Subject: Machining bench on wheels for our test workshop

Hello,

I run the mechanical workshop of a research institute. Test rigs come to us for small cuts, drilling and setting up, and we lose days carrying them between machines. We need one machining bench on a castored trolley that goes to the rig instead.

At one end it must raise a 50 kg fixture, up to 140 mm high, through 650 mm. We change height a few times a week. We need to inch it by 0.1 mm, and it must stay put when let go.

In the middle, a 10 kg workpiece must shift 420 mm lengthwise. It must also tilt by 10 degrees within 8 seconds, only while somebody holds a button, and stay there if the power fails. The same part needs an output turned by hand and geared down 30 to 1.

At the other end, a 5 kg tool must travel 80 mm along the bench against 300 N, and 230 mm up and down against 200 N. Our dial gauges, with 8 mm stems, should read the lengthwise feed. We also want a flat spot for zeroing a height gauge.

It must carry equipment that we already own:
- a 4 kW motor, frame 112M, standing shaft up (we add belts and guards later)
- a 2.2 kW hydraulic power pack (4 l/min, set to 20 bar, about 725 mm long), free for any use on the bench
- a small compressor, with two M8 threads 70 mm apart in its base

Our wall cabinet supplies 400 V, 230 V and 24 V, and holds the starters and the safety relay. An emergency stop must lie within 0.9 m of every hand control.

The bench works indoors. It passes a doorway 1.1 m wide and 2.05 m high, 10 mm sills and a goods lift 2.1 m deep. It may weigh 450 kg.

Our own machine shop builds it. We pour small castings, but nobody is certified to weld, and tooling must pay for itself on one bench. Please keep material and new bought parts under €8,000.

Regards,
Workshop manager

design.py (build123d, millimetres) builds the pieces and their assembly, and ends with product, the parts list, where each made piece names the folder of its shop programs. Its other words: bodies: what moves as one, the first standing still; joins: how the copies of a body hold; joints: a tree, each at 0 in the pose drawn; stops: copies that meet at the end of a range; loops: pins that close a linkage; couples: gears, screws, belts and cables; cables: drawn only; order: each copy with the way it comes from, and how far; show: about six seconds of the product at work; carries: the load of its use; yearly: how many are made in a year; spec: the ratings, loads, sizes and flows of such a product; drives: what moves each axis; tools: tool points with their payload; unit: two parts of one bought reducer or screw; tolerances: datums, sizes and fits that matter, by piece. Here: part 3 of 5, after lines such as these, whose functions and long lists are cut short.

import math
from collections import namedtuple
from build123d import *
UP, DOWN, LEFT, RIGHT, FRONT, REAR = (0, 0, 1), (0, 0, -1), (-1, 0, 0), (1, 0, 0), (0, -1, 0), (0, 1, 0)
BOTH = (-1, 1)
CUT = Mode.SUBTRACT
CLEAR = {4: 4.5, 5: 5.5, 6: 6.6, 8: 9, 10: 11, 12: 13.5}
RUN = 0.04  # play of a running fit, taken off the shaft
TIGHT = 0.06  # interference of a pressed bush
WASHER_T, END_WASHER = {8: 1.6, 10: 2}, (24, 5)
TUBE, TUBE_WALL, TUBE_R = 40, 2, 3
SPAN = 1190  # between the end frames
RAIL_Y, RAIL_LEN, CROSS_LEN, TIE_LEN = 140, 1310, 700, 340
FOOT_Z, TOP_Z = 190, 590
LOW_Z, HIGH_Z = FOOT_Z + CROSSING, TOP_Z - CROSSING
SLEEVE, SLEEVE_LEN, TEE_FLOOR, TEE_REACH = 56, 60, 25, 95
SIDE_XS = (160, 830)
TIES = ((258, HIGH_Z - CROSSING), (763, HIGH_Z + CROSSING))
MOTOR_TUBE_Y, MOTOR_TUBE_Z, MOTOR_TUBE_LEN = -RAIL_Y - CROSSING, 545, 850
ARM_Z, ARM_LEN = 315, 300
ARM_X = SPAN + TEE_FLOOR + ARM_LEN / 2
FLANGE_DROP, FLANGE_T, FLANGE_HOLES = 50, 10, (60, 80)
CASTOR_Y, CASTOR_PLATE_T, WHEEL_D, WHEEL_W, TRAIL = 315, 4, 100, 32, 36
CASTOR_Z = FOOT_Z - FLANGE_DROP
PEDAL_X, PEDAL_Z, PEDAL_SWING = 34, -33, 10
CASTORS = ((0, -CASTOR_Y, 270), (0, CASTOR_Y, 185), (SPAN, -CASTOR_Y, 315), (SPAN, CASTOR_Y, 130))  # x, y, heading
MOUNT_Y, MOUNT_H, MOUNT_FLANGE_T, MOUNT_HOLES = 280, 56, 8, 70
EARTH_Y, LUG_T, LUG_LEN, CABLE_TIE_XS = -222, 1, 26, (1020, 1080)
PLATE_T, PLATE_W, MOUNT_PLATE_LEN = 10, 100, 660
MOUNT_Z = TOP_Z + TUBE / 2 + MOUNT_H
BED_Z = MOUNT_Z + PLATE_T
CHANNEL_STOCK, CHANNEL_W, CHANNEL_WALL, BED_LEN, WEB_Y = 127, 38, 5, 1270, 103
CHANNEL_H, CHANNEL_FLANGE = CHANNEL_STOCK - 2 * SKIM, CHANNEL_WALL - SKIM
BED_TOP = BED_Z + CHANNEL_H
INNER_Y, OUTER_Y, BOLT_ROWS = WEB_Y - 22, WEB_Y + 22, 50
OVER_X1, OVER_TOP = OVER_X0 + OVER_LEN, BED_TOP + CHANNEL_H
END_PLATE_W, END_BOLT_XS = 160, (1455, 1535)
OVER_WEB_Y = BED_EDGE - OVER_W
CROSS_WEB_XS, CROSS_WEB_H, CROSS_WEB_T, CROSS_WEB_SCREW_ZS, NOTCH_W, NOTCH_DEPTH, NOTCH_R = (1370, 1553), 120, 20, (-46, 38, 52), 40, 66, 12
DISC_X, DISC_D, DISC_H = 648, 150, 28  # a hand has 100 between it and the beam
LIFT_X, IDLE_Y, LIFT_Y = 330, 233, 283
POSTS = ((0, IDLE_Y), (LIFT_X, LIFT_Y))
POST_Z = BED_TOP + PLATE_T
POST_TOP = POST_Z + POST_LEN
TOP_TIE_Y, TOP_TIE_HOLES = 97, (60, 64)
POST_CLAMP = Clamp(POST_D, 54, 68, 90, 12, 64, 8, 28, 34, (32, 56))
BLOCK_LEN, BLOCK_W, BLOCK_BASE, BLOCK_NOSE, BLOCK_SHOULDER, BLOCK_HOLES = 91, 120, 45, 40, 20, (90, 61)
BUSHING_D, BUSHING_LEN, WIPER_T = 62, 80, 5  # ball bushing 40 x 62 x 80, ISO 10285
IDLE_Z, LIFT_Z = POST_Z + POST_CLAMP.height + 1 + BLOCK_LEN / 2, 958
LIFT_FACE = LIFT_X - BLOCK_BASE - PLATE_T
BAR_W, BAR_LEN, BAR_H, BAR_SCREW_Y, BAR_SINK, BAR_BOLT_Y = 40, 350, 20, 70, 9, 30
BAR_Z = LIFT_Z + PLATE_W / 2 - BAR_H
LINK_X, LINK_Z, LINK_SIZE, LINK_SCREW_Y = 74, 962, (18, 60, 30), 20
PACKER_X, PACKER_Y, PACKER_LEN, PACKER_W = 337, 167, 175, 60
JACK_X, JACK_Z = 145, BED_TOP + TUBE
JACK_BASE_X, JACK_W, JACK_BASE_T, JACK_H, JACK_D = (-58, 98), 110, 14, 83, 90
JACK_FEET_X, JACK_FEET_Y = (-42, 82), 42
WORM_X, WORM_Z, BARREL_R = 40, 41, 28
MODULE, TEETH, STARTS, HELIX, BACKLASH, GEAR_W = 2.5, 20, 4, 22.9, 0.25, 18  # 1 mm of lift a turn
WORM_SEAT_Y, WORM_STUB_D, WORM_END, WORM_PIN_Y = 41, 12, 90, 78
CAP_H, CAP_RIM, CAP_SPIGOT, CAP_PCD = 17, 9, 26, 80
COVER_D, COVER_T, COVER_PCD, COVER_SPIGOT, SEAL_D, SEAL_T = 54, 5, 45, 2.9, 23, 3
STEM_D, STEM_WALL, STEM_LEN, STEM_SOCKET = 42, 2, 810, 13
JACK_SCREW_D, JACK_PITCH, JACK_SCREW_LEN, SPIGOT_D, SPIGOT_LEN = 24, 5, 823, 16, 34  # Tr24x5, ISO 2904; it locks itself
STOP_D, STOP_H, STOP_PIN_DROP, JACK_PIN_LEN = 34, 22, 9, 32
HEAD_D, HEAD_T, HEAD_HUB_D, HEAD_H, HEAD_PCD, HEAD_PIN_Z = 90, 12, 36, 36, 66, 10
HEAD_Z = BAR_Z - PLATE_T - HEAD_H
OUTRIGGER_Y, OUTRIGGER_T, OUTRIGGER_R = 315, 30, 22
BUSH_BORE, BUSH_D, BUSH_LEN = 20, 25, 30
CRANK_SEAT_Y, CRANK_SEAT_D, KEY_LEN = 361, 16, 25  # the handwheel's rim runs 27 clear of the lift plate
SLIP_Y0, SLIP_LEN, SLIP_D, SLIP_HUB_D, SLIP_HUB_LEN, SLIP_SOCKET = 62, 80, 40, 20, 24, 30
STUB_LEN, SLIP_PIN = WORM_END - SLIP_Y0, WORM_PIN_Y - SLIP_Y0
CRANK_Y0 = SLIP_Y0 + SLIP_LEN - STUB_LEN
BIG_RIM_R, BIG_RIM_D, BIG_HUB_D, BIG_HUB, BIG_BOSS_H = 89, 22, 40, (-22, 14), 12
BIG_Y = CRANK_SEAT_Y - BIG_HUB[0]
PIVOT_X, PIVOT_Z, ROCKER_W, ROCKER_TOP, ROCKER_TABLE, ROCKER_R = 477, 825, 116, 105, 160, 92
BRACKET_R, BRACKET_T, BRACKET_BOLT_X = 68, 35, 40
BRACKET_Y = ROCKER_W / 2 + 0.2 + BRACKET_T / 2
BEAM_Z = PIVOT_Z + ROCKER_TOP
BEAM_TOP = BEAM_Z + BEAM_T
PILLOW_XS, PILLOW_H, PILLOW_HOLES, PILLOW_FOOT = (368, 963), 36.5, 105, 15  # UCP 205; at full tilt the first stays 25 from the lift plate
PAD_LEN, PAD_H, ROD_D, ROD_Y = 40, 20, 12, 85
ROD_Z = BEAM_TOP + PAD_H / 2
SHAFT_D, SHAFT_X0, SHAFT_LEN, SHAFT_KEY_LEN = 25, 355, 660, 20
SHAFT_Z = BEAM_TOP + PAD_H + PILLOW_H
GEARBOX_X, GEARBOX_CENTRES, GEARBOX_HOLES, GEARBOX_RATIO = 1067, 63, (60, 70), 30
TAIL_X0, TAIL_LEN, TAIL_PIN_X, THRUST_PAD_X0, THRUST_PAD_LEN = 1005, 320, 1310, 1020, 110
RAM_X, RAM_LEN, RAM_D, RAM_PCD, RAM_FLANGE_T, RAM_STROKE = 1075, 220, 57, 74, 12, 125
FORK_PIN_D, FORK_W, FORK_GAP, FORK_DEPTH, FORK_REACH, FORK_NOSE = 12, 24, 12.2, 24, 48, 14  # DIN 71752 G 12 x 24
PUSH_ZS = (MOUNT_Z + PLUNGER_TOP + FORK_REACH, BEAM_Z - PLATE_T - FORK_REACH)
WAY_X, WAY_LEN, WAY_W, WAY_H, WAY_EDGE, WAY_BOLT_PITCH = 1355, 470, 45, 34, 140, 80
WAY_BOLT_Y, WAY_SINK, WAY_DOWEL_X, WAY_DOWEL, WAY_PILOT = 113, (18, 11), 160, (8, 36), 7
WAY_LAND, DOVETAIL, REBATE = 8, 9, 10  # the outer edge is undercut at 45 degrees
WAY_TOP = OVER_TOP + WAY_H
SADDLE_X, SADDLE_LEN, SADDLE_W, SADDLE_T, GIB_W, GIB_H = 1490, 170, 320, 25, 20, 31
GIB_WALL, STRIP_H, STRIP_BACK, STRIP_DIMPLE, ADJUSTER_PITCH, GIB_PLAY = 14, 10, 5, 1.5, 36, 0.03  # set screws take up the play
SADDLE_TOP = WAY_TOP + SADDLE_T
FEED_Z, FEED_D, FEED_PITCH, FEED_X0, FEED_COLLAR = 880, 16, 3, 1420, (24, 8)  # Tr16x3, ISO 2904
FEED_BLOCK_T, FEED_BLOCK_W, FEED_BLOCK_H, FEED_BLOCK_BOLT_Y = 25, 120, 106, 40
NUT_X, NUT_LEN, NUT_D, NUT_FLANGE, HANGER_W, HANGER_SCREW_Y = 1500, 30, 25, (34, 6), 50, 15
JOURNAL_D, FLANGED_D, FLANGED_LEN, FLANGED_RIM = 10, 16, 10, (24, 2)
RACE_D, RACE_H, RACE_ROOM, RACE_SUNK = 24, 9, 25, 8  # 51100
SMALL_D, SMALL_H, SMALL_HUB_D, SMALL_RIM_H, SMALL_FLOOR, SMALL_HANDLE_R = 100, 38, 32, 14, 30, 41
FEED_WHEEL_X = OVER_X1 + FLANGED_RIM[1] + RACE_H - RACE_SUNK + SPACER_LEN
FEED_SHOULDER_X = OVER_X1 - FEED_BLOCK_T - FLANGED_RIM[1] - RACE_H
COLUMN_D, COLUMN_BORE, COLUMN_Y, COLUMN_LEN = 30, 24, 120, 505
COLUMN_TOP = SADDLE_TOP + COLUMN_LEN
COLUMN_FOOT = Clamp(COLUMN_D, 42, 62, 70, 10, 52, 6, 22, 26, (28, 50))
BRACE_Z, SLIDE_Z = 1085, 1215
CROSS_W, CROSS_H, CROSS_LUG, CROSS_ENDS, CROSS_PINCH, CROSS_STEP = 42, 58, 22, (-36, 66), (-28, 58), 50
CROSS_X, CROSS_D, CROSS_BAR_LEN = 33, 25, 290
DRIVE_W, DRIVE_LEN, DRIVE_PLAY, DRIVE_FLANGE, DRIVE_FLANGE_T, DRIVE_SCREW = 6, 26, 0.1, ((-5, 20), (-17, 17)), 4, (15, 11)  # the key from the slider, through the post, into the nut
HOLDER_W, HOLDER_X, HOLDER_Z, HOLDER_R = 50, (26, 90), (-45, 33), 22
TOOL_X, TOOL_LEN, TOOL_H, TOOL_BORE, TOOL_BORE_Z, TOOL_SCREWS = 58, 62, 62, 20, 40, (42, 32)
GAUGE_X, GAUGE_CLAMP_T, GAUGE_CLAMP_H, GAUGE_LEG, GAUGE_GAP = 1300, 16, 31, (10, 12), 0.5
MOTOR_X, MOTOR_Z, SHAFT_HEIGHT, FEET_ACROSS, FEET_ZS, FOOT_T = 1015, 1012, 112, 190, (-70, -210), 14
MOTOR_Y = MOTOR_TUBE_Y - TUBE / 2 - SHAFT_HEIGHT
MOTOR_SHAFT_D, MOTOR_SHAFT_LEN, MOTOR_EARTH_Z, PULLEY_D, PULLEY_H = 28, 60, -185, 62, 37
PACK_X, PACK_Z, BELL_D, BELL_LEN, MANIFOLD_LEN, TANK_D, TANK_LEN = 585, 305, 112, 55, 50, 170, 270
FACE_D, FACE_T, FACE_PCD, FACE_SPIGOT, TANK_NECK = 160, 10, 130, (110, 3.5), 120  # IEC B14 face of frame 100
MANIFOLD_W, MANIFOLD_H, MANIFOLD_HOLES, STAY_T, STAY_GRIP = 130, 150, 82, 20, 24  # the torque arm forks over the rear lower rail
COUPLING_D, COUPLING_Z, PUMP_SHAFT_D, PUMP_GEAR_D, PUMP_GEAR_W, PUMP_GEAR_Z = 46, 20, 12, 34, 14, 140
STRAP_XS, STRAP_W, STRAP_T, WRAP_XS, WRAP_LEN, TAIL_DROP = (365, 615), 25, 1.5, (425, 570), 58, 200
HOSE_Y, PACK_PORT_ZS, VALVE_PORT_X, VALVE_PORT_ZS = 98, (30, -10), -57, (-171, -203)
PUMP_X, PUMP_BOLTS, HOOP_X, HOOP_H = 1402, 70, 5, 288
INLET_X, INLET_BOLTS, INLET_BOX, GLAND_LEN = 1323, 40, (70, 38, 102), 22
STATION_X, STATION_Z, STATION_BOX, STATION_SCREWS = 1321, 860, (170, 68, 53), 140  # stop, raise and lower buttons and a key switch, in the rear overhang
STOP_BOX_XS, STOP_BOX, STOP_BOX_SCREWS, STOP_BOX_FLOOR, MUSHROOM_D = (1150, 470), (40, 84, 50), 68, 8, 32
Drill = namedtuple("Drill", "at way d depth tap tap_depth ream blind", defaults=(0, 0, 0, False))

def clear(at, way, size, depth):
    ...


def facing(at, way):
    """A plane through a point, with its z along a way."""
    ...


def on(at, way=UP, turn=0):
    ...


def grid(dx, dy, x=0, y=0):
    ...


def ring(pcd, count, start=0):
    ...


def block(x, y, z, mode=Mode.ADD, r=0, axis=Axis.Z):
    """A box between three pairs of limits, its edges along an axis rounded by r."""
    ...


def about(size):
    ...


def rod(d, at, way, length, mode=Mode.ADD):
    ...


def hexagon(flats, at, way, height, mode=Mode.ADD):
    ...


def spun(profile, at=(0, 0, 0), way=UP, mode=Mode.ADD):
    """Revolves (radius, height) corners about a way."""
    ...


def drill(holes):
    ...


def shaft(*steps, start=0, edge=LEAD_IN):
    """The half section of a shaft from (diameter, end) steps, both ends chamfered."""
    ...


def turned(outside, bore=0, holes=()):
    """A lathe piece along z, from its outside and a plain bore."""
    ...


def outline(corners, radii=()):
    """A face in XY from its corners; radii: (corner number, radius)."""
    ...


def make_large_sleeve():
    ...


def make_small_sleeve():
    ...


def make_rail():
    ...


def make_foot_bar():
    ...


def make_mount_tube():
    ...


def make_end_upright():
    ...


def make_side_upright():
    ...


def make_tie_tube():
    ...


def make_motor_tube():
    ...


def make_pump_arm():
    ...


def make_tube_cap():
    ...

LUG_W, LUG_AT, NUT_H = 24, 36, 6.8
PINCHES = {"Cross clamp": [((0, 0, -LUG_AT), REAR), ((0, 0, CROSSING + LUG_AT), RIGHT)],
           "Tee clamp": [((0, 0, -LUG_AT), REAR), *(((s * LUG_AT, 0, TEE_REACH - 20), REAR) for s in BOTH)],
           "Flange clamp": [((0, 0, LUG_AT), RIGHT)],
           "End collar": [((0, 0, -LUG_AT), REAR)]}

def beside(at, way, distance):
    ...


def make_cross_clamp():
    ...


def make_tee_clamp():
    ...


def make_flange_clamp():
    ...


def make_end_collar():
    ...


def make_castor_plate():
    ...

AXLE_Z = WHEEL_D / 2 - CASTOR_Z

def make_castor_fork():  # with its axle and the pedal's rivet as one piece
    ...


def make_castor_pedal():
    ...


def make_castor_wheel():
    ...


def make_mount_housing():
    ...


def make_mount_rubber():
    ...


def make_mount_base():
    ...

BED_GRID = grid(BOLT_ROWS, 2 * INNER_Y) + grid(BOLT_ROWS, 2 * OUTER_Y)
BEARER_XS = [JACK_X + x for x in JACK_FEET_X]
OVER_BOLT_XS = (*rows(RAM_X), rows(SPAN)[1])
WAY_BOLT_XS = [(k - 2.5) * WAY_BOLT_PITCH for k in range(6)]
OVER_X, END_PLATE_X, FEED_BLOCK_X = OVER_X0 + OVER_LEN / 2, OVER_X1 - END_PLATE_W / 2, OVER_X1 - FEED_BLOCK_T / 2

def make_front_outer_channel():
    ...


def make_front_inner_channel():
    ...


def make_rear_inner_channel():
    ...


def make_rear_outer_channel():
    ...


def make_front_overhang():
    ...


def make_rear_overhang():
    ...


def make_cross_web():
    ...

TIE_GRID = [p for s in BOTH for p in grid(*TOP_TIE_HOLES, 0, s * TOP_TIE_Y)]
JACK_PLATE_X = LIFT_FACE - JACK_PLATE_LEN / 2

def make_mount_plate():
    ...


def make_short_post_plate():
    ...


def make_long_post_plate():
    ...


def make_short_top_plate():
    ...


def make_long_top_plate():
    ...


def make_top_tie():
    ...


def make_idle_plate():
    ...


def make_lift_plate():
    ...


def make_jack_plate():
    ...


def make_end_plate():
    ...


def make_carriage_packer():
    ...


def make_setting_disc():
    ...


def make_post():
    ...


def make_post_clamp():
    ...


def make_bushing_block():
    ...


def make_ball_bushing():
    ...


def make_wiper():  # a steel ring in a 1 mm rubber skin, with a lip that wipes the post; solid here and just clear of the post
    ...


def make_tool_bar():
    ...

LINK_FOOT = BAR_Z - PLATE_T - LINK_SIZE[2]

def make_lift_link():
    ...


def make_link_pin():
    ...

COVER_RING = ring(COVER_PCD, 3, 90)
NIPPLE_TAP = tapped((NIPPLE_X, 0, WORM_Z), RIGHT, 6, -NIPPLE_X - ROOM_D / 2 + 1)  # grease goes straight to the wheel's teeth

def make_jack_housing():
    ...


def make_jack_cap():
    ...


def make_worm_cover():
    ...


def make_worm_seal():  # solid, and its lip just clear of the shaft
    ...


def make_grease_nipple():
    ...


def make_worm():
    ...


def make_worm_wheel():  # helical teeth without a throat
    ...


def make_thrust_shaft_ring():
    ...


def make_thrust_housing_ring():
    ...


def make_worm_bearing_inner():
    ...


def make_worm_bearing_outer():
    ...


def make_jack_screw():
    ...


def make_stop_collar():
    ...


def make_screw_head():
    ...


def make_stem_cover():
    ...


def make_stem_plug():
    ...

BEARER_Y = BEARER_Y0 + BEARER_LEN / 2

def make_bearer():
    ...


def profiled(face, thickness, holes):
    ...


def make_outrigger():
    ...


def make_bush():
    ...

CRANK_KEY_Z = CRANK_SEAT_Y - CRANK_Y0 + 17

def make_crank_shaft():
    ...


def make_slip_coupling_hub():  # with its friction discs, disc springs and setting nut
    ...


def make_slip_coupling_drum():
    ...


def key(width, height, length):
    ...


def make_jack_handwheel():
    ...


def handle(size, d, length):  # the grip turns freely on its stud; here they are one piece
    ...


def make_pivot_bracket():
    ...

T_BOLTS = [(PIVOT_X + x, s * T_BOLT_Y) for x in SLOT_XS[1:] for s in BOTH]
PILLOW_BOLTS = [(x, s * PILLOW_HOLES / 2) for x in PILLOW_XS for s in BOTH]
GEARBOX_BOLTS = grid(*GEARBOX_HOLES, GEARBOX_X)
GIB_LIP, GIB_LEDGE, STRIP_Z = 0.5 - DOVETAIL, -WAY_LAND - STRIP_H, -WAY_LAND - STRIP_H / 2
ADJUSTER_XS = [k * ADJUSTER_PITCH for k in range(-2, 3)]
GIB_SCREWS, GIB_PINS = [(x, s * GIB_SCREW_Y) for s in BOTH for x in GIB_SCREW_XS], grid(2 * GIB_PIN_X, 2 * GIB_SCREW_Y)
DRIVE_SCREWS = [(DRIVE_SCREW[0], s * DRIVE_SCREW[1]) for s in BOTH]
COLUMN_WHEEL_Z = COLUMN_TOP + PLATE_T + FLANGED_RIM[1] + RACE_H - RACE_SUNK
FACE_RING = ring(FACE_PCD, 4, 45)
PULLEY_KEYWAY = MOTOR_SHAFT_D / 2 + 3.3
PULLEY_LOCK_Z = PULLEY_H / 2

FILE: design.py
MANIFOLD_FEET = [(s * MANIFOLD_HOLES / 2, -MANIFOLD_H / 2, BELL_LEN + MANIFOLD_LEN / 2) for s in BOTH]


def make_pack_manifold():
    face = BELL_LEN + MANIFOLD_LEN
    with BuildPart() as manifold:
        rod(FACE_D, (0, 0, 0), UP, FACE_T)
        rod(BELL_D, (0, 0, 0), UP, BELL_LEN)
        block(about(MANIFOLD_W), about(MANIFOLD_H), (BELL_LEN, face), r=8)
        rod(FACE_SPIGOT[0] + RUN, (0, 0, 0), UP, FACE_SPIGOT[1] + 0.5, CUT)
        drill([clear((x, y, 0), UP, 8, face) for x, y in FACE_RING])  # through the block too, for the key
        drill([Drill(foot, REAR, 8, 18) for foot in MANIFOLD_FEET])
        hexagon(30, (0, 75, face - 25), REAR, 22)  # relief valve
        rod(22, (0, 97, face - 25), REAR, 36)
        hexagon(27, (-65, -30, face - 25), LEFT, 8)
        for y in PACK_PORT_ZS:  # elbows for the pressure and return hoses
            hexagon(22, (65, y, face - 25), RIGHT, 14)
            rod(18, (65, y, face - 25), RIGHT, HOSE_Y - 56)
            rod(17, (HOSE_Y, y, face - 25), UP, 25)
        rod(TANK_NECK, (0, 0, face), UP, 14)
        block(about(76), about(84), (face, face + 80), r=20)  # gear pump, in the tank
        rod(BELL_D - 30, (0, 0, 4), UP, BELL_LEN - 10, CUT)
        rod(COUPLING_D + 4, (0, 0, 0), UP, MOTOR_SHAFT_LEN + 10, CUT)
        rod(PUMP_SHAFT_D + 0.1, (0, 0, 0), UP, PUMP_GEAR_Z + PUMP_GEAR_W + 16, CUT)
        rod(PUMP_GEAR_D + 0.2, (0, 0, PUMP_GEAR_Z - 0.05), UP, PUMP_GEAR_W + 0.1, CUT)
    return manifold.part


def torque_arm_outline():
    """Seen along the pack, about the middle of the manifold's foot."""
    rail, gap, t = LOW_Z - PACK_Z + MANIFOLD_H / 2, TUBE / 2 + 0.5, STAY_T
    floor = RAIL_Y - TUBE / 2 - 5
    heel, tip, riser = -MANIFOLD_HOLES / 2 - 14, RAIL_Y - TUBE / 2 + STAY_GRIP, floor - 22
    corners = [(heel, -t), (riser - 14, -t), (riser, rail - gap - t), (tip, rail - gap - t), (tip, rail - gap), (floor, rail - gap), (floor, rail + gap), (tip, rail + gap), (tip, rail + gap + t), (riser, rail + gap + t), (riser, 0), (heel, 0)]
    return outline(corners, [(k, 8.5) for k in (1, 2, 5, 6, 9, 10)] + [(k, 2) for k in (0, 3, 4, 7, 8, 11)])


STAY_HOLES = [clear((x, -STAY_T, STAY_T / 2), REAR, 8, STAY_T) for x, _, _ in MANIFOLD_FEET]


def make_torque_arm():  # the straps carry the pack, and this takes the motor's 28 N m at each start
    return profiled(torque_arm_outline(), STAY_T, STAY_HOLES)


def make_pump_gear():
    steps = (COUPLING_D, MOTOR_SHAFT_LEN + 8), (PUMP_SHAFT_D, PUMP_GEAR_Z), (PUMP_GEAR_D, PUMP_GEAR_Z + PUMP_GEAR_W), (PUMP_SHAFT_D, PUMP_GEAR_Z + PUMP_GEAR_W + 15)
    with BuildPart() as gear:
        add(turned(shaft(*steps, start=COUPLING_Z)))
        rod(MOTOR_SHAFT_D, (0, 0, COUPLING_Z), UP, MOTOR_SHAFT_LEN + 1 - COUPLING_Z, CUT)
        block((0, PULLEY_KEYWAY), about(8), (COUPLING_Z, MOTOR_SHAFT_LEN), CUT)
    return gear.part


def make_pack_tank():
    r = TANK_D / 2
    skin = lambda t: [(TANK_NECK / 2 + 2 - t, 0), (TANK_NECK / 2 + 2 - t, 12 + t), (r - 10 - t / 2, 13 + t), (r - t, 26), (r - t, TANK_LEN - 22), (r - 6 - t, TANK_LEN - 7 - t), (r - 22, TANK_LEN - t), (0, TANK_LEN - t)]
    with BuildPart() as tank:
        spun(skin(0) + skin(2)[::-1])
        rod(34, (0, r - 1, 215), REAR, 16)  # filler and breather
    return tank.part


def strap(d):
    """A loop over both upper rails and under a body of diameter d, about the pack's axis."""
    y, low, r = RAIL_Y + TUBE / 2, HIGH_Z - TUBE / 2 - PACK_Z, d / 2
    angle = math.atan2(low, y) - math.acos(r / math.hypot(y, low))
    touch = r * math.cos(angle), r * math.sin(angle)
    with BuildPart() as loop:
        with BuildSketch(Plane.YZ):
            with BuildLine():
                Polyline(touch, (y, low), (y, low + TUBE), (-y, low + TUBE), (-y, low), (-touch[0], touch[1]))
                ThreePointArc((-touch[0], touch[1]), (0, -r), touch)
            inside = make_face()
            offset(amount=STRAP_T)
            add(inside, mode=CUT)
        extrude(amount=STRAP_W / 2, both=True)
    return loop.part


def make_ratchet():
    with BuildPart() as ratchet:
        block(about(34), (-22, 0), about(78), r=9, axis=Axis.X)
        block(about(28), (-22, -3), (-39, 26), CUT)
        rod(16, (-20, -11, -12), RIGHT, 40)
        block(about(34), (-27, -21), (4, 42), r=2.5, axis=Axis.X)
        add(Solid.make_torus(15.5, 2.4, facing((0, -11, -40), FRONT)))  # the strap's wire hook
    return ratchet.part


def make_strap_tail():
    with BuildPart() as tail:
        block(about(WRAP_LEN), about(TUBE + 10), about(TUBE + 10), r=7, axis=Axis.X)
        block(about(WRAP_LEN), about(TUBE), about(TUBE), CUT, TUBE_R, Axis.X)
        block((-WRAP_LEN / 2, STRAP_W - WRAP_LEN / 2), (-TUBE / 2 - 5, STRAP_T - TUBE / 2 - 5), (-TAIL_DROP, 0))
    return tail.part


def make_compressor_frame():
    path = [(HOOP_X, y, z) for y, z in ((-104, 6), (-104, HOOP_H), (104, HOOP_H), (104, 6))]
    with BuildPart() as frame:
        block(about(100), about(232), (0, 12), r=10)
        with BuildLine():
            FilletPolyline(*path, radius=24)
        with BuildSketch(Plane(path[0])):
            Circle(10)
        sweep()
        block((-48, -12), (92, 116), (12, 62), r=3)  # mains switch and fuse
        rod(8, (-48, 104, 45), RIGHT, 14, CUT)
        for s in BOTH:
            rod(8, (s * PUMP_BOLTS / 2, 0, 0), UP, 12, CUT)
    return frame.part


def make_compressor_grip():
    return turned(shaft((25, 78), start=-78, edge=1.5), 20)


def make_compressor_shell():
    with BuildPart() as shell:
        block(about(148), about(176), (22, 226), r=60)
        fillet(shell.edges().group_by(Axis.Z)[-1], 45)
        fillet(shell.edges().group_by(Axis.Z)[0], 30)
        block(about(156), about(184), (118, 126), r=64)
        block(about(138), about(166), (50, 190), CUT, 55)
        for x, y in grid(56, 84):
            rod(24, (x, y, 12), UP, 14)
        block((-96, -70), about(70), (60, 120), r=5)  # start relay and pressure switch
        rod(18, (50, -55, 145), RIGHT, 25)
        rod(30, (72, -55, 145), RIGHT, 20)  # regulator; no air line is fitted
        rod(12, (30, -45, 42), RIGHT, 45)
        rod(20, (75, -45, 42), RIGHT, 12)  # drain tap
        rod(26, (0, 20, 224), UP, 14)  # air intake
        rod(10, (0, 20, 188), UP, 52, CUT)
    return shell.part


def make_compressor_pump():  # motor, crank case and cylinder on their springs
    with BuildPart() as pump:
        block(about(96), about(104), (70, 125), r=22)
        rod(60, (0, 0, 125), UP, 50)
        rod(40, (0, 0, 153), REAR, 58)
        block(about(48), (56, 70), (129, 177))
        for x, y in grid(56, 64):
            rod(16, (x, y, 50), UP, 20)
    return pump.part


# Glands of the inlet: seat, way out, thread and cable; for the upright motor, the compressor, the power pack, the valve, the station, and the front and rear stop buttons
GLANDS = [((-20, -INLET_BOX[1] / 2, 27), FRONT, 20, 12), ((-20, -INLET_BOX[1] / 2, 56), FRONT, 12, 7), ((-INLET_BOX[0] / 2, 0, 56), LEFT, 16, 10), ((-INLET_BOX[0] / 2, 0, 27), LEFT, 12, 7),
          ((-20, -INLET_BOX[1] / 2, 87), FRONT, 16, 9), ((3, -INLET_BOX[1] / 2, 27), FRONT, 12, 7), ((-INLET_BOX[0] / 2, 0, 87), LEFT, 12, 7)]


def gland(seat, way, size, cable):
    hexagon(size + 3, seat, way, 4)
    rod(size + 2.5, seat, way, GLAND_LEN)
    rod(cable + 0.2, beside(seat, way, -5), way, GLAND_LEN + 5, CUT)


def make_inlet():
    length, width, depth = INLET_BOX
    with BuildPart() as inlet:
        block(about(length), about(width), (0, depth), r=5)
        block(about(length - 8), about(width - 8), (15, depth - 4), CUT)
        block(about(54), about(28), (depth, depth + 14), r=4)
        block(about(48), about(22), (depth + 2, depth + 14), CUT)
        for s in BOTH:
            rod(8, (s * INLET_BOLTS / 2, 0, 0), UP, 13, CUT)
        for fitting in GLANDS:
            gland(*fitting)
    return inlet.part


STATION_GLAND = (-STATION_BOX[0] / 2, 0, 26), LEFT, 16, 9


def make_button_station():  # its buttons as one piece with it
    length, width, depth = STATION_BOX
    with BuildPart() as station:
        block(about(length), about(width), (0, depth), r=6)
        block(about(length - 8), about(width - 8), (11, depth - 4), CUT)
        spun([(0, 0), (11, 0), (11, 18), (20, 22), (20, 30), (14, 34), (0, 35)], (55, 0, depth))  # stop
        rod(29, (-59, 0, depth), UP, 16)  # key switch of the upright motor, off and with its key drawn
        block((-60, -58), about(9), (depth + 4, depth + 16), CUT)
        for x in (-25, 9):  # raise and lower, sunk in their collars
            spun([(0, 0), (14.5, 0), (14.5, 12), (12, 12), (12, 9), (0, 9)], (x, 0, depth))
        for s in BOTH:
            rod(4, (s * STATION_SCREWS / 2, 0, 0), UP, 9, CUT)
        gland(*STATION_GLAND)
    return station.part


STOP_GLAND = (STOP_BOX[0] / 2, 0, 32), RIGHT, 12, 7
STOP_BOX_SEATS = [(0, s * STOP_BOX_SCREWS / 2, STOP_BOX_FLOOR) for s in BOTH]


def make_stop_box():
    width, length, depth = STOP_BOX
    with BuildPart() as box:
        block(about(width), about(length), (0, depth), r=5)
        block(about(width - 6), about(STOP_BOX_SCREWS - 14), (3, depth - 3), CUT)
        rod(22, (0, 0, depth), DOWN, 3, CUT)
        drill([h for seat in STOP_BOX_SEATS for h in (Drill(seat, UP, 9, depth), clear(seat, DOWN, 4, STOP_BOX_FLOOR))])
        gland(*STOP_GLAND)
    return box.part


def make_stop_button():  # the mushroom, its barrel and its contact block as one piece
    r = MUSHROOM_D / 2
    with BuildPart() as button:
        spun([(0, -3), (11, -3), (11, 22), (r, 26), (r, 35), (r - 5, 39), (0, 40)])
        block(about(26), about(40), (-40, -3))
    return button.part


def make_earth_lug():
    with BuildPart() as lug:
        rod(15, (0, 0, 0), UP, LUG_T)
        block((0, 16), about(7), (0, LUG_T))
        rod(7.5, (14, 0, 4), RIGHT, LUG_LEN - 14)
        rod(8.4, (0, 0, 0), UP, LUG_T, CUT)
    return lug.part


def make_cable_tie():  # round a rail and the cable that lies on it
    half = TUBE / 2
    with BuildPart() as tie:
        with BuildSketch(Plane.YZ):
            inside = Polygon((-half, -half), (half, -half), (half, half), (3, half + 10.5), (-3, half + 10.5), (-half, half), align=None)
            offset(amount=1.3)
            add(inside, mode=CUT)
        extrude(amount=2.4, both=True)
        block(about(8), (half, half + 6), about(8))
    return tie.part


# ---------------------------------------------------------------- standard parts

HEX = {6: (10, 4, 5.2), 8: (13, 5.3, 6.8), 10: (16, 6.4, 8.4), 12: (18, 7.5, 10.8)}  # across flats, head, nut
SOCKET = {4: (7, 3), 5: (8.5, 4), 6: (10, 5), 8: (13, 6), 10: (16, 8)}  # head, key


def hex_bolt(size, length):
    with BuildPart() as bolt:
        hexagon(HEX[size][0], (0, 0, 0), UP, HEX[size][1])
        spun([(0, 0), (size / 2, 0), (size / 2, 0.6 - length), (size / 2 - 0.6, -length), (0, -length)])
    return bolt.part


def cap_screw(size, length):
    with BuildPart() as screw:
        spun([(0, -length), *shaft((size, 0), (SOCKET[size][0], size), start=-length, edge=size / 10), (0, size)])
        hexagon(SOCKET[size][1], (0, 0, size), DOWN, 0.55 * size, CUT)
    return screw.part


def set_screw(size, length):
    with BuildPart() as screw:
        spun([(0, 0), (size / 2, 0), (size / 2, 0.6 - length), (size / 2 - 0.6, -length), (0, -length)])
        hexagon(size / 2, (0, 0, 0), DOWN, size / 2, CUT)
    return screw.part


def hex_nut(size):
    with BuildPart() as nut:
        hexagon(HEX[size][0], (0, 0, 0), UP, HEX[size][2])
        rod(size, (0, 0, 0), UP, HEX[size][2], CUT)
    return nut.part


def lock_nut(size):
    with BuildPart() as nut:
        add(hex_nut(size))
        spun([(size / 2, HEX[size][2]), (0.47 * HEX[size][0], HEX[size][2]), (0.4 * HEX[size][0], HEX[size][2] + 0.3 * size), (size / 2, HEX[size][2] + 0.3 * size)])
    return nut.part


def washer(size):
    return turned([(size, 0), (size, WASHER_T[size])], 1.05 * size)


def dowel(d, length):
    return turned(shaft((d, length), edge=d / 10))


def spring_pin(d, length):  # as driven in, with its slit shut
    return turned(shaft((d, length / 2), start=-length / 2, edge=d / 12), 0.6 * d)


END_DISC = shaft(END_WASHER)


def make_end_washer():
    return turned(END_DISC, CLEAR[6])


# ---------------------------------------------------------------- where the copies stand

ENDS = (0, SPAN)
RAILS = [(s * RAIL_Y, z) for z in (LOW_Z, HIGH_Z) for s in BOTH]
MOTOR_TUBE_XS = [MOTOR_X + s * FEET_ACROSS / 2 for s in BOTH]
SIDES = [(x, s * RAIL_Y) for x in SIDE_XS for s in BOTH]
POST_SPOTS = [(x, s * y, s) for x, y in POSTS for s in BOTH]
MOUNTS = [(x, s * MOUNT_Y) for x in ENDS for s in BOTH]
ACROSS, OVER, STAND = Rot(0, 0, 90), Rot(180, 0, 0), Rot(90, 0, 0)


def within(places, spots, way=UP):
    """Places at the same local spots of several copies."""
    return [p * on(at, way) for p in places for at in spots]


def level(points, z, way=UP):
    return [on((x, y, z), way) for x, y in points]


CROSS_CLAMPS = [p for x in ENDS for s in BOTH for p in (Pos(x, s * RAIL_Y, FOOT_Z) * ACROSS, Pos(x, s * RAIL_Y, HIGH_Z))]
CROSS_CLAMPS += [Pos(TIES[0][0], s * RAIL_Y, TIES[0][1]) * ACROSS for s in BOTH] + [Pos(TIES[1][0], s * RAIL_Y, HIGH_Z) for s in BOTH]
CROSS_CLAMPS += [Pos(x, -RAIL_Y, z) * STAND for x in MOTOR_TUBE_XS for z in (LOW_Z, HIGH_Z)]
TEES = [p for x in ENDS for p in (Pos(x, 0, FOOT_Z) * ACROSS, Pos(x, 0, TOP_Z) * ACROSS * OVER)]
TEES += [p for x, y in SIDES for p in (Pos(x, y, LOW_Z), Pos(x, y, HIGH_Z) * OVER)] + [Pos(SPAN, 0, ARM_Z) * Rot(0, 90, 0)]
FLANGE_CLAMPS = [Pos(x, y, FOOT_Z) for x, y, _ in CASTORS]
FORKS = [Pos(x, y, CASTOR_Z) * Rot(0, 0, heading) for x, y, heading in CASTORS]
WHEELS = [p * on((TRAIL, 0, AXLE_Z), REAR) for p in FORKS]
PEDALS = [p * on((PEDAL_X, 0, PEDAL_Z), FRONT) for p in FORKS]
COLLARS = [Pos(ARM_X + (ARM_LEN - SLEEVE_LEN) / 2, 0, ARM_Z)]
CASTOR_HOLES = [p for x, y, _ in CASTORS for p in grid(*FLANGE_HOLES, x, y)]
CAPPED = [(f"Rail-{k + 1}", (SPAN / 2 + s * RAIL_LEN / 2, y, z), (s, 0, 0)) for k, (y, z) in enumerate(RAILS) for s in BOTH]
CAPPED += [(f"{name}-{k + 1}", (x, s * CROSS_LEN / 2, z), (0, s, 0)) for name, z in (("Foot bar", FOOT_Z), ("Mount tube", TOP_Z)) for k, x in enumerate(ENDS) for s in BOTH]
CAPPED += [(f"Tie tube-{k + 1}", (x, s * TIE_LEN / 2, z), (0, s, 0)) for k, (x, z) in enumerate(TIES) for s in BOTH]
CAPPED += [(f"Motor tube-{k + 1}", (x, MOTOR_TUBE_Y, MOTOR_TUBE_Z + s * MOTOR_TUBE_LEN / 2), (0, 0, s)) for k, x in enumerate(MOTOR_TUBE_XS) for s in BOTH]
CAPPED += [("Pump arm-1", (ARM_X + ARM_LEN / 2, 0, ARM_Z), RIGHT)]

BED_MID, OVER_MID = BED_Z + CHANNEL_H / 2, BED_TOP + CHANNEL_H / 2

BED_FLOOR, UNDER_TOP, OVER_FLOOR, UNDER_WAYS = BED_Z + CHANNEL_FLANGE, BED_TOP - CHANNEL_FLANGE, BED_TOP + CHANNEL_FLANGE, OVER_TOP - CHANNEL_FLANGE
WAY_BOLTS = [(WAY_X + x, s * WAY_BOLT_Y) for x in WAY_BOLT_XS for s in BOTH]
POST_PLATE_BOLTS = [(x0 + x, y) for x0, _ in POSTS for x, y in BED_GRID]
OVER_BOLTS = [(x, s * OUTER_Y) for x in OVER_BOLT_XS for s in BOTH]
BEARER_BOLTS = [(x, s * OUTER_Y) for x in BEARER_XS for s in BOTH]
JACK_BOLTS = [(x, y) for y in (-JACK_FEET_Y, JACK_FEET_Y, OUTRIGGER_Y) for x in BEARER_XS]
HEAD_BOLTS = [(JACK_X + x, y) for x, y in ring(HEAD_PCD, 4)]
MOTOR_BOLTS = [(x, MOTOR_Z + z) for x in MOTOR_TUBE_XS for z in FEET_ZS]

LOW_CLAMPS = [Pos(x, y, POST_Z) * Rot(0, 0, 90 + 90 * s) for x, y, s in POST_SPOTS]
HIGH_CLAMPS = [Pos(x, y, POST_TOP) * Rot(0, 0, 90 + 90 * s) * Rot(0, 180, 0) for x, y, s in POST_SPOTS]
BLOCKS = [Pos(0, -IDLE_Y, IDLE_Z), Pos(0, IDLE_Y, IDLE_Z) * OVER, Pos(LIFT_X, -LIFT_Y, LIFT_Z) * Rot(0, 180, 0), Pos(LIFT_X, LIFT_Y, LIFT_Z) * Rot(0, 0, 180)]
COLUMN_FEET = [Pos(SADDLE_X, s * COLUMN_Y, SADDLE_TOP) * Rot(0, 0, 90 - 90 * s) for s in BOTH]
COLUMN_HEADS = [Pos(SADDLE_X, s * COLUMN_Y, COLUMN_TOP) * Rot(0, 0, 90 - 90 * s) * Rot(0, 180, 0) for s in BOTH]
COLUMN_CLAMPS = [Pos(SADDLE_X, s * COLUMN_Y, BRACE_Z) for s in BOTH] + [Pos(SADDLE_X, COLUMN_Y, SLIDE_Z), Pos(SADDLE_X, -COLUMN_Y, SLIDE_Z)]
GIBS = [Pos(SADDLE_X, s * WAY_EDGE, WAY_TOP) * Rot(0, 0, 90 - 90 * s) for s in BOTH]
ADJUSTERS = {"front gib": (GIBS[0], [x for x in ADJUSTER_XS if x]), "rear gib": (GIBS[1], ADJUSTER_XS)}  # the front gib's middle hole takes the saddle's lock
LEVERS = [COLUMN_CLAMPS[k] * on((CROSS_PINCH[0], s * CROSS_LUG / 2, 0), (0, s, 0), turn) for k, s, turn in ((3, -1, 0), (2, 1, 90))]
LEVERS += [GIBS[0] * on((0, STRIP_BACK - STRIP_DIMPLE + 20, STRIP_Z), REAR, 90)]
DRIVE_AT = COLUMN_CLAMPS[3] * on((0, -CROSS_W / 2, 0), REAR)
foot_spots = lambda c: [(x, y, c.flange_t) for x, y in grid(c.holes, c.holes)]
pinch_spots = lambda c: [(-c.lug / 2, c.pinch_y, z) for z in c.pinch_zs]

JACK = Pos(JACK_X, 0, JACK_Z)
WORM_AXIS = (JACK_X + WORM_X, 0, JACK_Z + WORM_Z)
on_worm = lambda y, way=REAR, turn=0: on((WORM_AXIS[0], y, WORM_AXIS[2]), way, turn)
COVERS = [on_worm(-JACK_W / 2, FRONT), on_worm(JACK_W / 2, REAR, 180)]
THRUSTS = [JACK * on((0, 0, WORM_Z + s * GEAR_W / 2), (0, 0, s)) for s in BOTH]
WORM_BEARINGS = [on_worm(s * WORM_SEAT_Y, (0, s, 0)) for s in BOTH]
CRANK_AT, BIG_WHEEL = on_worm(CRANK_Y0, REAR, 90), on_worm(BIG_Y, REAR, 90)
PIVOT_AT = (PIVOT_X, 0, PIVOT_Z)
BRACKETS = [Pos(PIVOT_X, 0, BED_TOP) * Rot(0, 0, 90 + 90 * s) * STAND * Pos(0, 0, BRACKET_Y - BRACKET_T / 2) for s in BOTH]
ROCKER = Pos(PIVOT_X, ROCKER_W / 2, PIVOT_Z) * STAND
SHAFT_AT = on((SHAFT_X0, 0, SHAFT_Z), RIGHT, 90)
PILLOWS = [Pos(x, 0, SHAFT_Z) for x in PILLOW_XS]
OUTPUT_AT = (GEARBOX_X, 0, SHAFT_Z + GEARBOX_CENTRES)
FEED_AT, FEED_WHEEL = on((FEED_X0, 0, FEED_Z), RIGHT, -90), on((FEED_WHEEL_X, 0, FEED_Z), RIGHT, -90)
COLUMN_AXIS = (SADDLE_X, -COLUMN_Y, SADDLE_TOP)
COLUMN_WHEEL = Pos(SADDLE_X, -COLUMN_Y, COLUMN_WHEEL_Z) * Rot(0, 0, -70)
SMALL_WHEELS = {"feed wheel": FEED_WHEEL, "column wheel": COLUMN_WHEEL}
RACES = [on((FEED_SHOULDER_X, 0, FEED_Z), RIGHT), on((OVER_X1 + FLANGED_RIM[1] + RACE_H, 0, FEED_Z), LEFT), on((SADDLE_X, -COLUMN_Y, COLUMN_TOP - RACE_H)), COLUMN_WHEEL * on((0, 0, RACE_SUNK), DOWN)]
HOLDER = Pos(SADDLE_X + CROSS_X, HOLDER_W / 2, SLIDE_Z) * STAND
TOOL_AT = (SADDLE_X + CROSS_X + TOOL_X, 0, SLIDE_Z + HOLDER_Z[1])
GAUGE_CLAMP_AT = on((GAUGE_X - GAUGE_CLAMP_T / 2, -WAY_EDGE, WAY_TOP), RIGHT)
MOTOR, PACK = Pos(MOTOR_X, MOTOR_Y, MOTOR_Z), on((PACK_X, 0, PACK_Z), RIGHT)
PULLEY_AT = MOTOR * Pos(0, 0, MOTOR_SHAFT_LEN - PULLEY_H)
RAM_AT, VALVE_AT, PUMP_AT = Pos(RAM_X, 0, MOUNT_Z), Pos(RAM_X, 0, MOUNT_Z - RAM_LEN), Pos(PUMP_X, 0, ARM_Z + TUBE / 2)
STAY_AT = PACK * Pos(0, -MANIFOLD_H / 2, BELL_LEN + (MANIFOLD_LEN - STAY_T) / 2)
FORK_PINS = [on((RAM_X, -FORK_W / 2, z), REAR) for z in PUSH_ZS]
INLET_AT, STATION_AT = on((INLET_X, TUBE / 2, ARM_Z), REAR), on((STATION_X, OVER_WEB_Y + CHANNEL_WALL, STATION_Z), REAR)
STOP_BOXES = [on((STOP_BOX_XS[0], -OVER_WEB_Y - CHANNEL_WALL, OVER_MID), FRONT), on((STOP_BOX_XS[1], WEB_Y + CHANNEL_WALL, BED_MID), REAR)]
LUGS = [on((SPAN, EARTH_Y, BED_Z), UP, 180), on((SPAN, EARTH_Y, BED_Z + LUG_T)), on((SPAN + TUBE / 2, EARTH_Y, TOP_Z), RIGHT, 90)]
block_spots = lambda x: [(x, y, z) for y, z in grid(*BLOCK_HOLES)]
SLIDES = {"idle": BLOCKS[:2], "lift": BLOCKS[2:]}
MOTOR_FEET_Y, PILLOW_TOP = MOTOR_TUBE_Y - TUBE / 2 - FOOT_T, BEAM_TOP + PAD_H + PILLOW_FOOT

# Fasteners: for each kind, the places of its copies by the job that they do
FASTENERS = {
    "Thread lock bolt M12x25": {"fork": level([(RAM_X, 0)], BEAM_Z)},
    "Zinc screw M10x16": {
        "bed": level([(x0 + x, y) for x0 in ENDS for x, y in BED_GRID], BED_FLOOR),
        "ram plate": level(grid(BOLT_ROWS, 2 * OUTER_Y, RAM_X), BED_FLOOR)},
    "Zinc screw M10x20": {
        "end plate": level([(x, s * OUTER_Y) for x in END_BOLT_XS for s in BOTH], OVER_FLOOR),
        "overhang": level(OVER_BOLTS, OVER_FLOOR),
        "brackets": level(grid(2 * BRACKET_BOLT_X, 2 * INNER_Y, PIVOT_X), UNDER_TOP, DOWN),
        "disc": level([(DISC_X, INNER_Y)], UNDER_TOP, DOWN)},
    "Zinc screw M10x40": {"ways": level(WAY_BOLTS, WAY_TOP - WAY_SINK[1])},
    "Bolt M10x25": {
        "post plates": level(POST_PLATE_BOLTS, POST_Z),
        "feed block": level([(FEED_BLOCK_X, s * FEED_BLOCK_BOLT_Y) for s in BOTH], BED_TOP - PLATE_T, DOWN)},
    "Bolt M10x45": {"beam": level(T_BOLTS, BEAM_TOP)},
    "Bolt M10x55": {"bearers": level(BEARER_BOLTS, JACK_Z), "pillows": level(PILLOW_BOLTS, PILLOW_TOP + WASHER_T[10])},
    "Thread lock bolt M10x55": {"mounts": level(MOUNTS, TOP_Z - TUBE / 2, DOWN)},
    "Bolt M10x70": {"motor": [on((x, MOTOR_TUBE_Y + TUBE / 2, z), REAR) for x, z in MOTOR_BOLTS]},
    "Washer M10": {"pillows": level(PILLOW_BOLTS, PILLOW_TOP), "motor": [on((x, MOTOR_FEET_Y, z), FRONT) for x, z in MOTOR_BOLTS]},
    "Lock nut M10": {"motor": [on((x, MOTOR_FEET_Y - WASHER_T[10], z), FRONT) for x, z in MOTOR_BOLTS]},
    "Nut M10": {
        "post plates": level(POST_PLATE_BOLTS, UNDER_TOP, DOWN),
        "overhang": level(OVER_BOLTS, UNDER_TOP, DOWN),
        "ways": level(WAY_BOLTS, UNDER_WAYS, DOWN),
        "bearers": level(BEARER_BOLTS, UNDER_TOP, DOWN)},
    "Bolt M8x12": {"earth": level([(SPAN, EARTH_Y)], BED_Z + 2 * LUG_T)},
    "Bolt M8x20": {
        "mounts": level([p for x, y in MOUNTS for p in grid(MOUNT_HOLES, MOUNT_HOLES, x, y)], BED_Z),
        "ram": level([(RAM_X + x, y) for x, y in ring(RAM_PCD, 4, 45)], MOUNT_Z + PLATE_T)},
    "Thread lock screw M8x20": {
        "pump": within([PACK], [(x, y, FACE_T) for x, y in FACE_RING]),
        "cross webs": [on((x, s * (OVER_WEB_Y + CHANNEL_WALL), OVER_MID + z), (0, s, 0)) for x in CROSS_WEB_XS for s in BOTH for z in CROSS_WEB_SCREW_ZS]},
    "Bolt M8x25": {
        "castors": level(CASTOR_HOLES, CASTOR_Z + FLANGE_T),
        "post heads": within(HIGH_CLAMPS, foot_spots(POST_CLAMP)),
        "screw end": level([(JACK_X, 0)], BAR_Z),
        "lift link": level([(LINK_X, s * LINK_SCREW_Y) for s in BOTH], BAR_Z),
        "jack plate": level([(LIFT_FACE - BAR_W / 2, s * BAR_BOLT_Y) for s in BOTH], BAR_Z - PLATE_T, DOWN)},
    "Bolt M8x30": {"post feet": within(LOW_CLAMPS, foot_spots(POST_CLAMP)), "screw head": level(HEAD_BOLTS, BAR_Z), "jack": level(JACK_BOLTS, JACK_Z + JACK_BASE_T)},
    "Bolt M8x35": {
        f"{kind}-{k + 1}": [p * on(beside(at, way, LUG_W / 2), way) for at, way in PINCHES[kind]]
        for kind, places in (("Cross clamp", CROSS_CLAMPS), ("Tee clamp", TEES), ("Flange clamp", FLANGE_CLAMPS), ("End collar", COLLARS)) for k, p in enumerate(places)},
    "Thread lock bolt M8x35": {"torque arm": within([STAY_AT], [h.at for h in STAY_HOLES], FRONT)},
    "Thread lock bolt M8x50": {
        "compressor": level([(PUMP_X + s * PUMP_BOLTS / 2, 0) for s in BOTH], ARM_Z - TUBE / 2, DOWN),
        "inlet": [on((INLET_X + s * INLET_BOLTS / 2, -TUBE / 2, ARM_Z), FRONT) for s in BOTH]},
    "Bolt M8x55": {"earth": [on((SPAN - TUBE / 2, EARTH_Y, TOP_Z), LEFT)]},
    "Bolt M8x65": {"gearbox": level(GEARBOX_BOLTS, BEAM_Z - PLATE_T, DOWN)},
    "Lock nut M8": {"castors": level(CASTOR_HOLES, CASTOR_Z - CASTOR_PLATE_T, DOWN), "earth": [LUGS[2] * Pos(0, 0, LUG_T)],
                    **{name: [p * Pos(0, 0, SMALL_FLOOR + WASHER_T[8])] for name, p in SMALL_WHEELS.items()},
                    **{name: within(blocks, block_spots(BLOCK_BASE + PLATE_T + WASHER_T[8]), RIGHT) for name, blocks in SLIDES.items()}},
    "Washer M8": {**{name: [p * Pos(0, 0, SMALL_FLOOR)] for name, p in SMALL_WHEELS.items()},
                  **{name: within(blocks, block_spots(BLOCK_BASE + PLATE_T), RIGHT) for name, blocks in SLIDES.items()}},
    "Nut M8": {"screw head": level(HEAD_BOLTS, HEAD_Z + HEAD_H - HEAD_T, DOWN)},
    "Nut M6": {name: within([p], [(x, GIB_W, STRIP_Z) for x in xs], REAR) for name, (p, xs) in ADJUSTERS.items()},
    "Screw M8x100": {name: within(blocks, block_spots(-BLOCK_SHOULDER), LEFT) for name, blocks in SLIDES.items()},
    "Zinc screw M8x30": {"post feet": within(LOW_CLAMPS, pinch_spots(POST_CLAMP), LEFT), "post heads": within(HIGH_CLAMPS, pinch_spots(POST_CLAMP), LEFT)},
    "Screw M8x30": {"top ties": level([(x0 + x, y) for x0, _ in POSTS for x, y in TIE_GRID], POST_TOP + PLATE_T)},
    "Screw M8x40": {
        "tool bar": [on((LIFT_FACE - BAR_W + BAR_SINK, s * BAR_SCREW_Y, BAR_Z + BAR_H / 2), LEFT) for s in BOTH],
        "nut hanger": level([(NUT_X, s * HANGER_SCREW_Y) for s in BOTH], SADDLE_TOP)},
    "Thread lock screw M6x16": {
        "handwheel": [BIG_WHEEL * Pos(0, 0, BIG_HUB[1] + END_WASHER[1])],
        "feed stop": [on((FEED_X0 - END_WASHER[1], 0, FEED_Z), LEFT)]},
    "Zinc screw M6x20": {
        "column feet": within(COLUMN_FEET, foot_spots(COLUMN_FOOT)),
        "column heads": within(COLUMN_HEADS, foot_spots(COLUMN_FOOT)),
        "foot pinch": within(COLUMN_FEET, pinch_spots(COLUMN_FOOT), LEFT),
        "head pinch": within(COLUMN_HEADS, pinch_spots(COLUMN_FOOT), LEFT)},
    "Screw M6x20": {
        "brace posts": within(COLUMN_CLAMPS[:2], [(CROSS_PINCH[0], -CROSS_LUG / 2, 0)], FRONT),
        "brace bar": within(COLUMN_CLAMPS[:2], [(CROSS_PINCH[1], 0, CROSS_LUG / 2)]),
        "tail pin": level([(TAIL_PIN_X, 0)], BEAM_TOP, DOWN),
        "slide bar": within(COLUMN_CLAMPS[2:], [(CROSS_PINCH[1], 0, CROSS_LUG / 2)])},
    "Screw M6x45": {"gibs": level([(SADDLE_X + x, y) for x, y in GIB_SCREWS], WAY_TOP - GIB_H, DOWN)},
    "Screw M6x70": {"tool block": level(grid(*TOOL_SCREWS, TOOL_AT[0]), TOOL_AT[2] + TOOL_H)},
    "Screw M5x20": {"jack cap": within([JACK], [(x, y, JACK_H + CAP_RIM) for x, y in ring(CAP_PCD, 4, 45)])},
    "Screw M4x12": {"covers": within(COVERS, [(x, y, COVER_T) for x, y in COVER_RING]), "drive key": within([DRIVE_AT], [(x, y, -DRIVE_FLANGE_T) for x, y in DRIVE_SCREWS], DOWN),
                    "station": within([STATION_AT], [(s * STATION_SCREWS / 2, 0, -CHANNEL_WALL) for s in BOTH], DOWN), "stop boxes": within(STOP_BOXES, STOP_BOX_SEATS)},
    "Set screw M8x25": {"bushings": within(BLOCKS, [(0, -BUSHING_D / 2 - 25, 0)], FRONT)},
    "Set screw M8x10": {
        "pivot": [on((PIVOT_X, 0, PIVOT_Z - BUSH_BORE / 2 + RUN - 10), DOWN)],
        "holder": level([(SADDLE_X + CROSS_X, s * 12) for s in BOTH], SLIDE_Z + (CROSS_D - RUN) / 2 + 10)},
    "Set screw M8x12": {"tool": [Pos(*TOOL_AT) * Pos(0, 0, TOOL_H)]},
    "Thread lock set screw M8x12": {"pulley": [PULLEY_AT * on((MOTOR_SHAFT_D / 2 + 3 + 12, 0, PULLEY_LOCK_Z), RIGHT)]},
    "Set screw M6x25": {name: within([p], [(x, STRIP_BACK - STRIP_DIMPLE + 25, STRIP_Z) for x in xs], REAR) for name, (p, xs) in ADJUSTERS.items()},
    "Set screw M6x12": {"feed nut": [on((NUT_X, 0, FEED_Z - (NUT_D + TIGHT) / 2 - 12), DOWN)],
                        "gauge clamp": [GAUGE_CLAMP_AT * on((-12, -WAY_LAND / 2, GAUGE_CLAMP_T / 2), LEFT)]},  # its tip presses on the way's outer edge
    "Set screw M6x8": {"rods": [on((x, s * (ROD_Y + (ROD_D - RUN) / 2 + 8), ROD_Z), (0, s, 0)) for x in PILLOW_XS for s in BOTH]},
    "Set screw M5x5": {"pillows": within(PILLOWS, [(17, 0, SHAFT_D / 2 + 5)])},
}


def sold_as(kind):
    name, _, size = kind.rpartition(" ")
    return {"bolt": "ISO4017", "screw": "ISO4762", "set screw": "ISO4026", "nut": "ISO4032", "lock nut": "ISO7040", "washer": "ISO7089"}[name.lower().removeprefix("thread lock ").removeprefix("zinc ")] + " " + size


def fastened(kind):
    """All copies of one kind of fastener, in their places."""
    standard, size = sold_as(kind).split(" M")
    shape = {"ISO4017": hex_bolt, "ISO4762": cap_screw, "ISO4026": set_screw, "ISO4032": hex_nut, "ISO7040": lock_nut, "ISO7089": washer}[standard](*map(int, size.split("x")))
    return [p * shape for places in FASTENERS[kind].values() for p in places]


def at(places, piece):
    return [p * piece for p in places]


if __name__ == "__main__":
    assembly = Compound(children=[
        *at([Pos(SPAN / 2, y, z) for y, z in RAILS], make_rail()),  # Rail
        *at([Pos(x, 0, FOOT_Z) for x in ENDS], make_foot_bar()),  # Foot bar
        *at([Pos(x, 0, TOP_Z) for x in ENDS], make_mount_tube()),  # Mount tube
        *at([Pos(x, 0, (FOOT_Z + TOP_Z) / 2) for x in ENDS], make_end_upright()),  # End upright
        *at([Pos(x, y, (LOW_Z + HIGH_Z) / 2) for x, y in SIDES], make_side_upright()),  # Side upright
        *at([Pos(x, 0, z) for x, z in TIES], make_tie_tube()),  # Tie tube
        *at([Pos(x, MOTOR_TUBE_Y, MOTOR_TUBE_Z) for x in MOTOR_TUBE_XS], make_motor_tube()),  # Motor tube
        Pos(ARM_X, 0, ARM_Z) * make_pump_arm(),  # Pump arm-1
        *at(FASTENERS["Thread lock bolt M10x55"]["mounts"] + FASTENERS["Bolt M10x70"]["motor"], make_large_sleeve()),  # Large sleeve
        *at(FASTENERS["Thread lock bolt M8x50"]["compressor"] + FASTENERS["Thread lock bolt M8x50"]["inlet"] + FASTENERS["Bolt M8x55"]["earth"], make_small_sleeve()),  # Small sleeve
        *at([on(p, way) for _, p, way in CAPPED], make_tube_cap()),  # Tube cap
        *at(CROSS_CLAMPS, make_cross_clamp()),  # Cross clamp
        *at(TEES, make_tee_clamp()),  # Tee clamp
        *at(FLANGE_CLAMPS, make_flange_clamp()),  # Flange clamp
        COLLARS[0] * make_end_collar(),  # End collar-1
        *at([Pos(x, y, CASTOR_Z) for x, y, _ in CASTORS], make_castor_plate()),  # Castor plate
        *at(FORKS, make_castor_fork()),  # Castor fork
        *at(WHEELS, make_castor_wheel()),  # Castor wheel
        *at(FORKS, make_castor_pedal()),  # Castor pedal
        *at(level(MOUNTS, MOUNT_Z), make_mount_housing()),  # Mount housing
        *at(level(MOUNTS, MOUNT_Z), make_mount_rubber()),  # Mount rubber
        *at(level(MOUNTS, MOUNT_Z), make_mount_base()),  # Mount base
        *at([Pos(x, 0, MOUNT_Z) for x in ENDS], make_mount_plate()),  # Mount plate
        Pos(SPAN / 2, -WEB_Y, BED_MID) * make_front_outer_channel(),  # Front outer channel-1
        Pos(SPAN / 2, -WEB_Y, BED_MID) * make_front_inner_channel(),  # Front inner channel-1
        Pos(SPAN / 2, WEB_Y, BED_MID) * make_rear_inner_channel(),  # Rear inner channel-1
        Pos(SPAN / 2, WEB_Y, BED_MID) * make_rear_outer_channel(),  # Rear outer channel-1
        Pos(OVER_X, -OVER_WEB_Y, OVER_MID) * make_front_overhang(),  # Front overhang-1
        Pos(OVER_X, OVER_WEB_Y, OVER_MID) * make_rear_overhang(),  # Rear overhang-1
        *at([on((x - CROSS_WEB_T / 2, 0, OVER_MID), RIGHT) for x in CROSS_WEB_XS], make_cross_web()),  # Cross web
        Pos(END_PLATE_X, 0, BED_TOP - PLATE_T) * make_end_plate(),  # End plate-1
        Pos(DISC_X, INNER_Y, BED_TOP) * make_setting_disc(),  # Setting disc-1
        *at([Pos(PACKER_X, s * PACKER_Y, POST_Z) for s in BOTH], make_carriage_packer()),  # Carriage packer
        Pos(0, 0, BED_TOP) * make_short_post_plate(),  # Short post plate-1
        Pos(LIFT_X, 0, BED_TOP) * make_long_post_plate(),  # Long post plate-1
        *at([Pos(x, y, POST_Z) for x, y, _ in POST_SPOTS], make_post()),  # Post
        *at(LOW_CLAMPS + HIGH_CLAMPS, make_post_clamp()),  # Post clamp
        Pos(0, 0, POST_TOP) * make_short_top_plate(),  # Short top plate-1
        Pos(LIFT_X, 0, POST_TOP) * make_long_top_plate(),  # Long top plate-1
        *at([Pos(LIFT_X / 2, s * TOP_TIE_Y, POST_TOP - PLATE_T) for s in BOTH], make_top_tie()),  # Top tie
        *at(BLOCKS, make_bushing_block()),  # Bushing block
        *at(BLOCKS, make_ball_bushing()),  # Ball bushing
        *at([p * on((0, 0, s * BUSHING_LEN / 2), (0, 0, s)) for p in BLOCKS for s in BOTH], make_wiper()),  # Wiper
        Pos(BLOCK_BASE, 0, IDLE_Z) * Rot(0, 90, 0) * make_idle_plate(),  # Idle plate-1
        Pos(LIFT_FACE, 0, LIFT_Z) * Rot(0, 90, 0) * make_lift_plate(),  # Lift plate-1
        Pos(LIFT_FACE - BAR_W / 2, 0, BAR_Z) * make_tool_bar(),  # Tool bar-1
        Pos(JACK_PLATE_X, 0, BAR_Z - PLATE_T) * make_jack_plate(),  # Jack plate-1
        Pos(LINK_X, 0, LINK_FOOT) * make_lift_link(),  # Lift link-1
        on((BLOCK_BASE + PLATE_T, 0, LINK_Z), RIGHT) * make_link_pin(),  # Link pin-1
        *at([Pos(x, BEARER_Y, BED_TOP) for x in BEARER_XS], make_bearer()),  # Bearer
        JACK * make_jack_housing(),  # Jack housing-1
        JACK * Pos(0, 0, JACK_H) * make_jack_cap(),  # Jack cap-1
        JACK * Pos(0, 0, WORM_Z) * make_worm_wheel(),  # Worm wheel-1
        on_worm(0) * make_worm(),  # Worm-1
        *at(COVERS, make_worm_cover()),  # Worm cover
        *at(within(COVERS, [(0, 0, COVER_T - SEAL_T)]), make_worm_seal()),  # Worm seal
        JACK * on(NIPPLE_TAP.at, LEFT) * make_grease_nipple(),  # Grease nipple-1
        *at(WORM_BEARINGS, make_worm_bearing_inner()),  # Worm bearing inner
        *at(WORM_BEARINGS, make_worm_bearing_outer()),  # Worm bearing outer
        *at(THRUSTS, make_thrust_shaft_ring()),  # Thrust shaft ring
        *at(THRUSTS, make_thrust_housing_ring()),  # Thrust housing ring
        Pos(JACK_X, 0, HEAD_Z) * make_jack_screw(),  # Jack screw-1
        Pos(JACK_X, 0, HEAD_Z) * make_screw_head(),  # Screw head-1
        Pos(JACK_X, 0, HEAD_Z - JACK_SCREW_LEN) * make_stop_collar(),  # Stop collar-1
        *at([on((JACK_X, 0, HEAD_Z + z), RIGHT) for z in (HEAD_PIN_Z, -JACK_SCREW_LEN - STOP_PIN_DROP)], spring_pin(6, JACK_PIN_LEN)),  # Jack pin
        JACK * Pos(0, 0, STEM_SOCKET - STEM_LEN) * make_stem_cover(),  # Stem cover-1
        JACK * Pos(0, 0, STEM_SOCKET - STEM_LEN) * make_stem_plug(),  # Stem plug-1
        Pos(JACK_X, OUTRIGGER_Y + OUTRIGGER_T / 2, JACK_Z) * STAND * make_outrigger(),  # Outrigger-1
        *at([on_worm(OUTRIGGER_Y - BUSH_LEN / 2), *within(BRACKETS, [(0, PIVOT_Z - BED_TOP, 0)])], make_bush()),  # Bush
        CRANK_AT * make_crank_shaft(),  # Crank shaft-1
        on_worm(SLIP_Y0) * make_slip_coupling_hub(),  # Slip coupling hub-1
        on_worm(SLIP_Y0) * make_slip_coupling_drum(),  # Slip coupling drum-1
        *at([on_worm(y, RIGHT) for y in (WORM_PIN_Y, SLIP_Y0 + SLIP_LEN - SLIP_PIN)], spring_pin(4, SLIP_HUB_D)),  # Crank pin

        CRANK_AT * Pos(CRANK_SEAT_D / 2 - 3, 0, CRANK_KEY_Z) * key(5, 5, KEY_LEN),  # Handwheel key-1
        BIG_WHEEL * make_jack_handwheel(),  # Jack handwheel-1
        BIG_WHEEL * Pos(BIG_RIM_R, 0, BIG_BOSS_H) * handle(8, 24, 100),  # Jack handle-1
        *at([BIG_WHEEL * Pos(0, 0, BIG_HUB[1]), on((FEED_X0, 0, FEED_Z), LEFT)], make_end_washer()),  # End washer
        *at(BRACKETS, make_pivot_bracket()),  # Pivot bracket
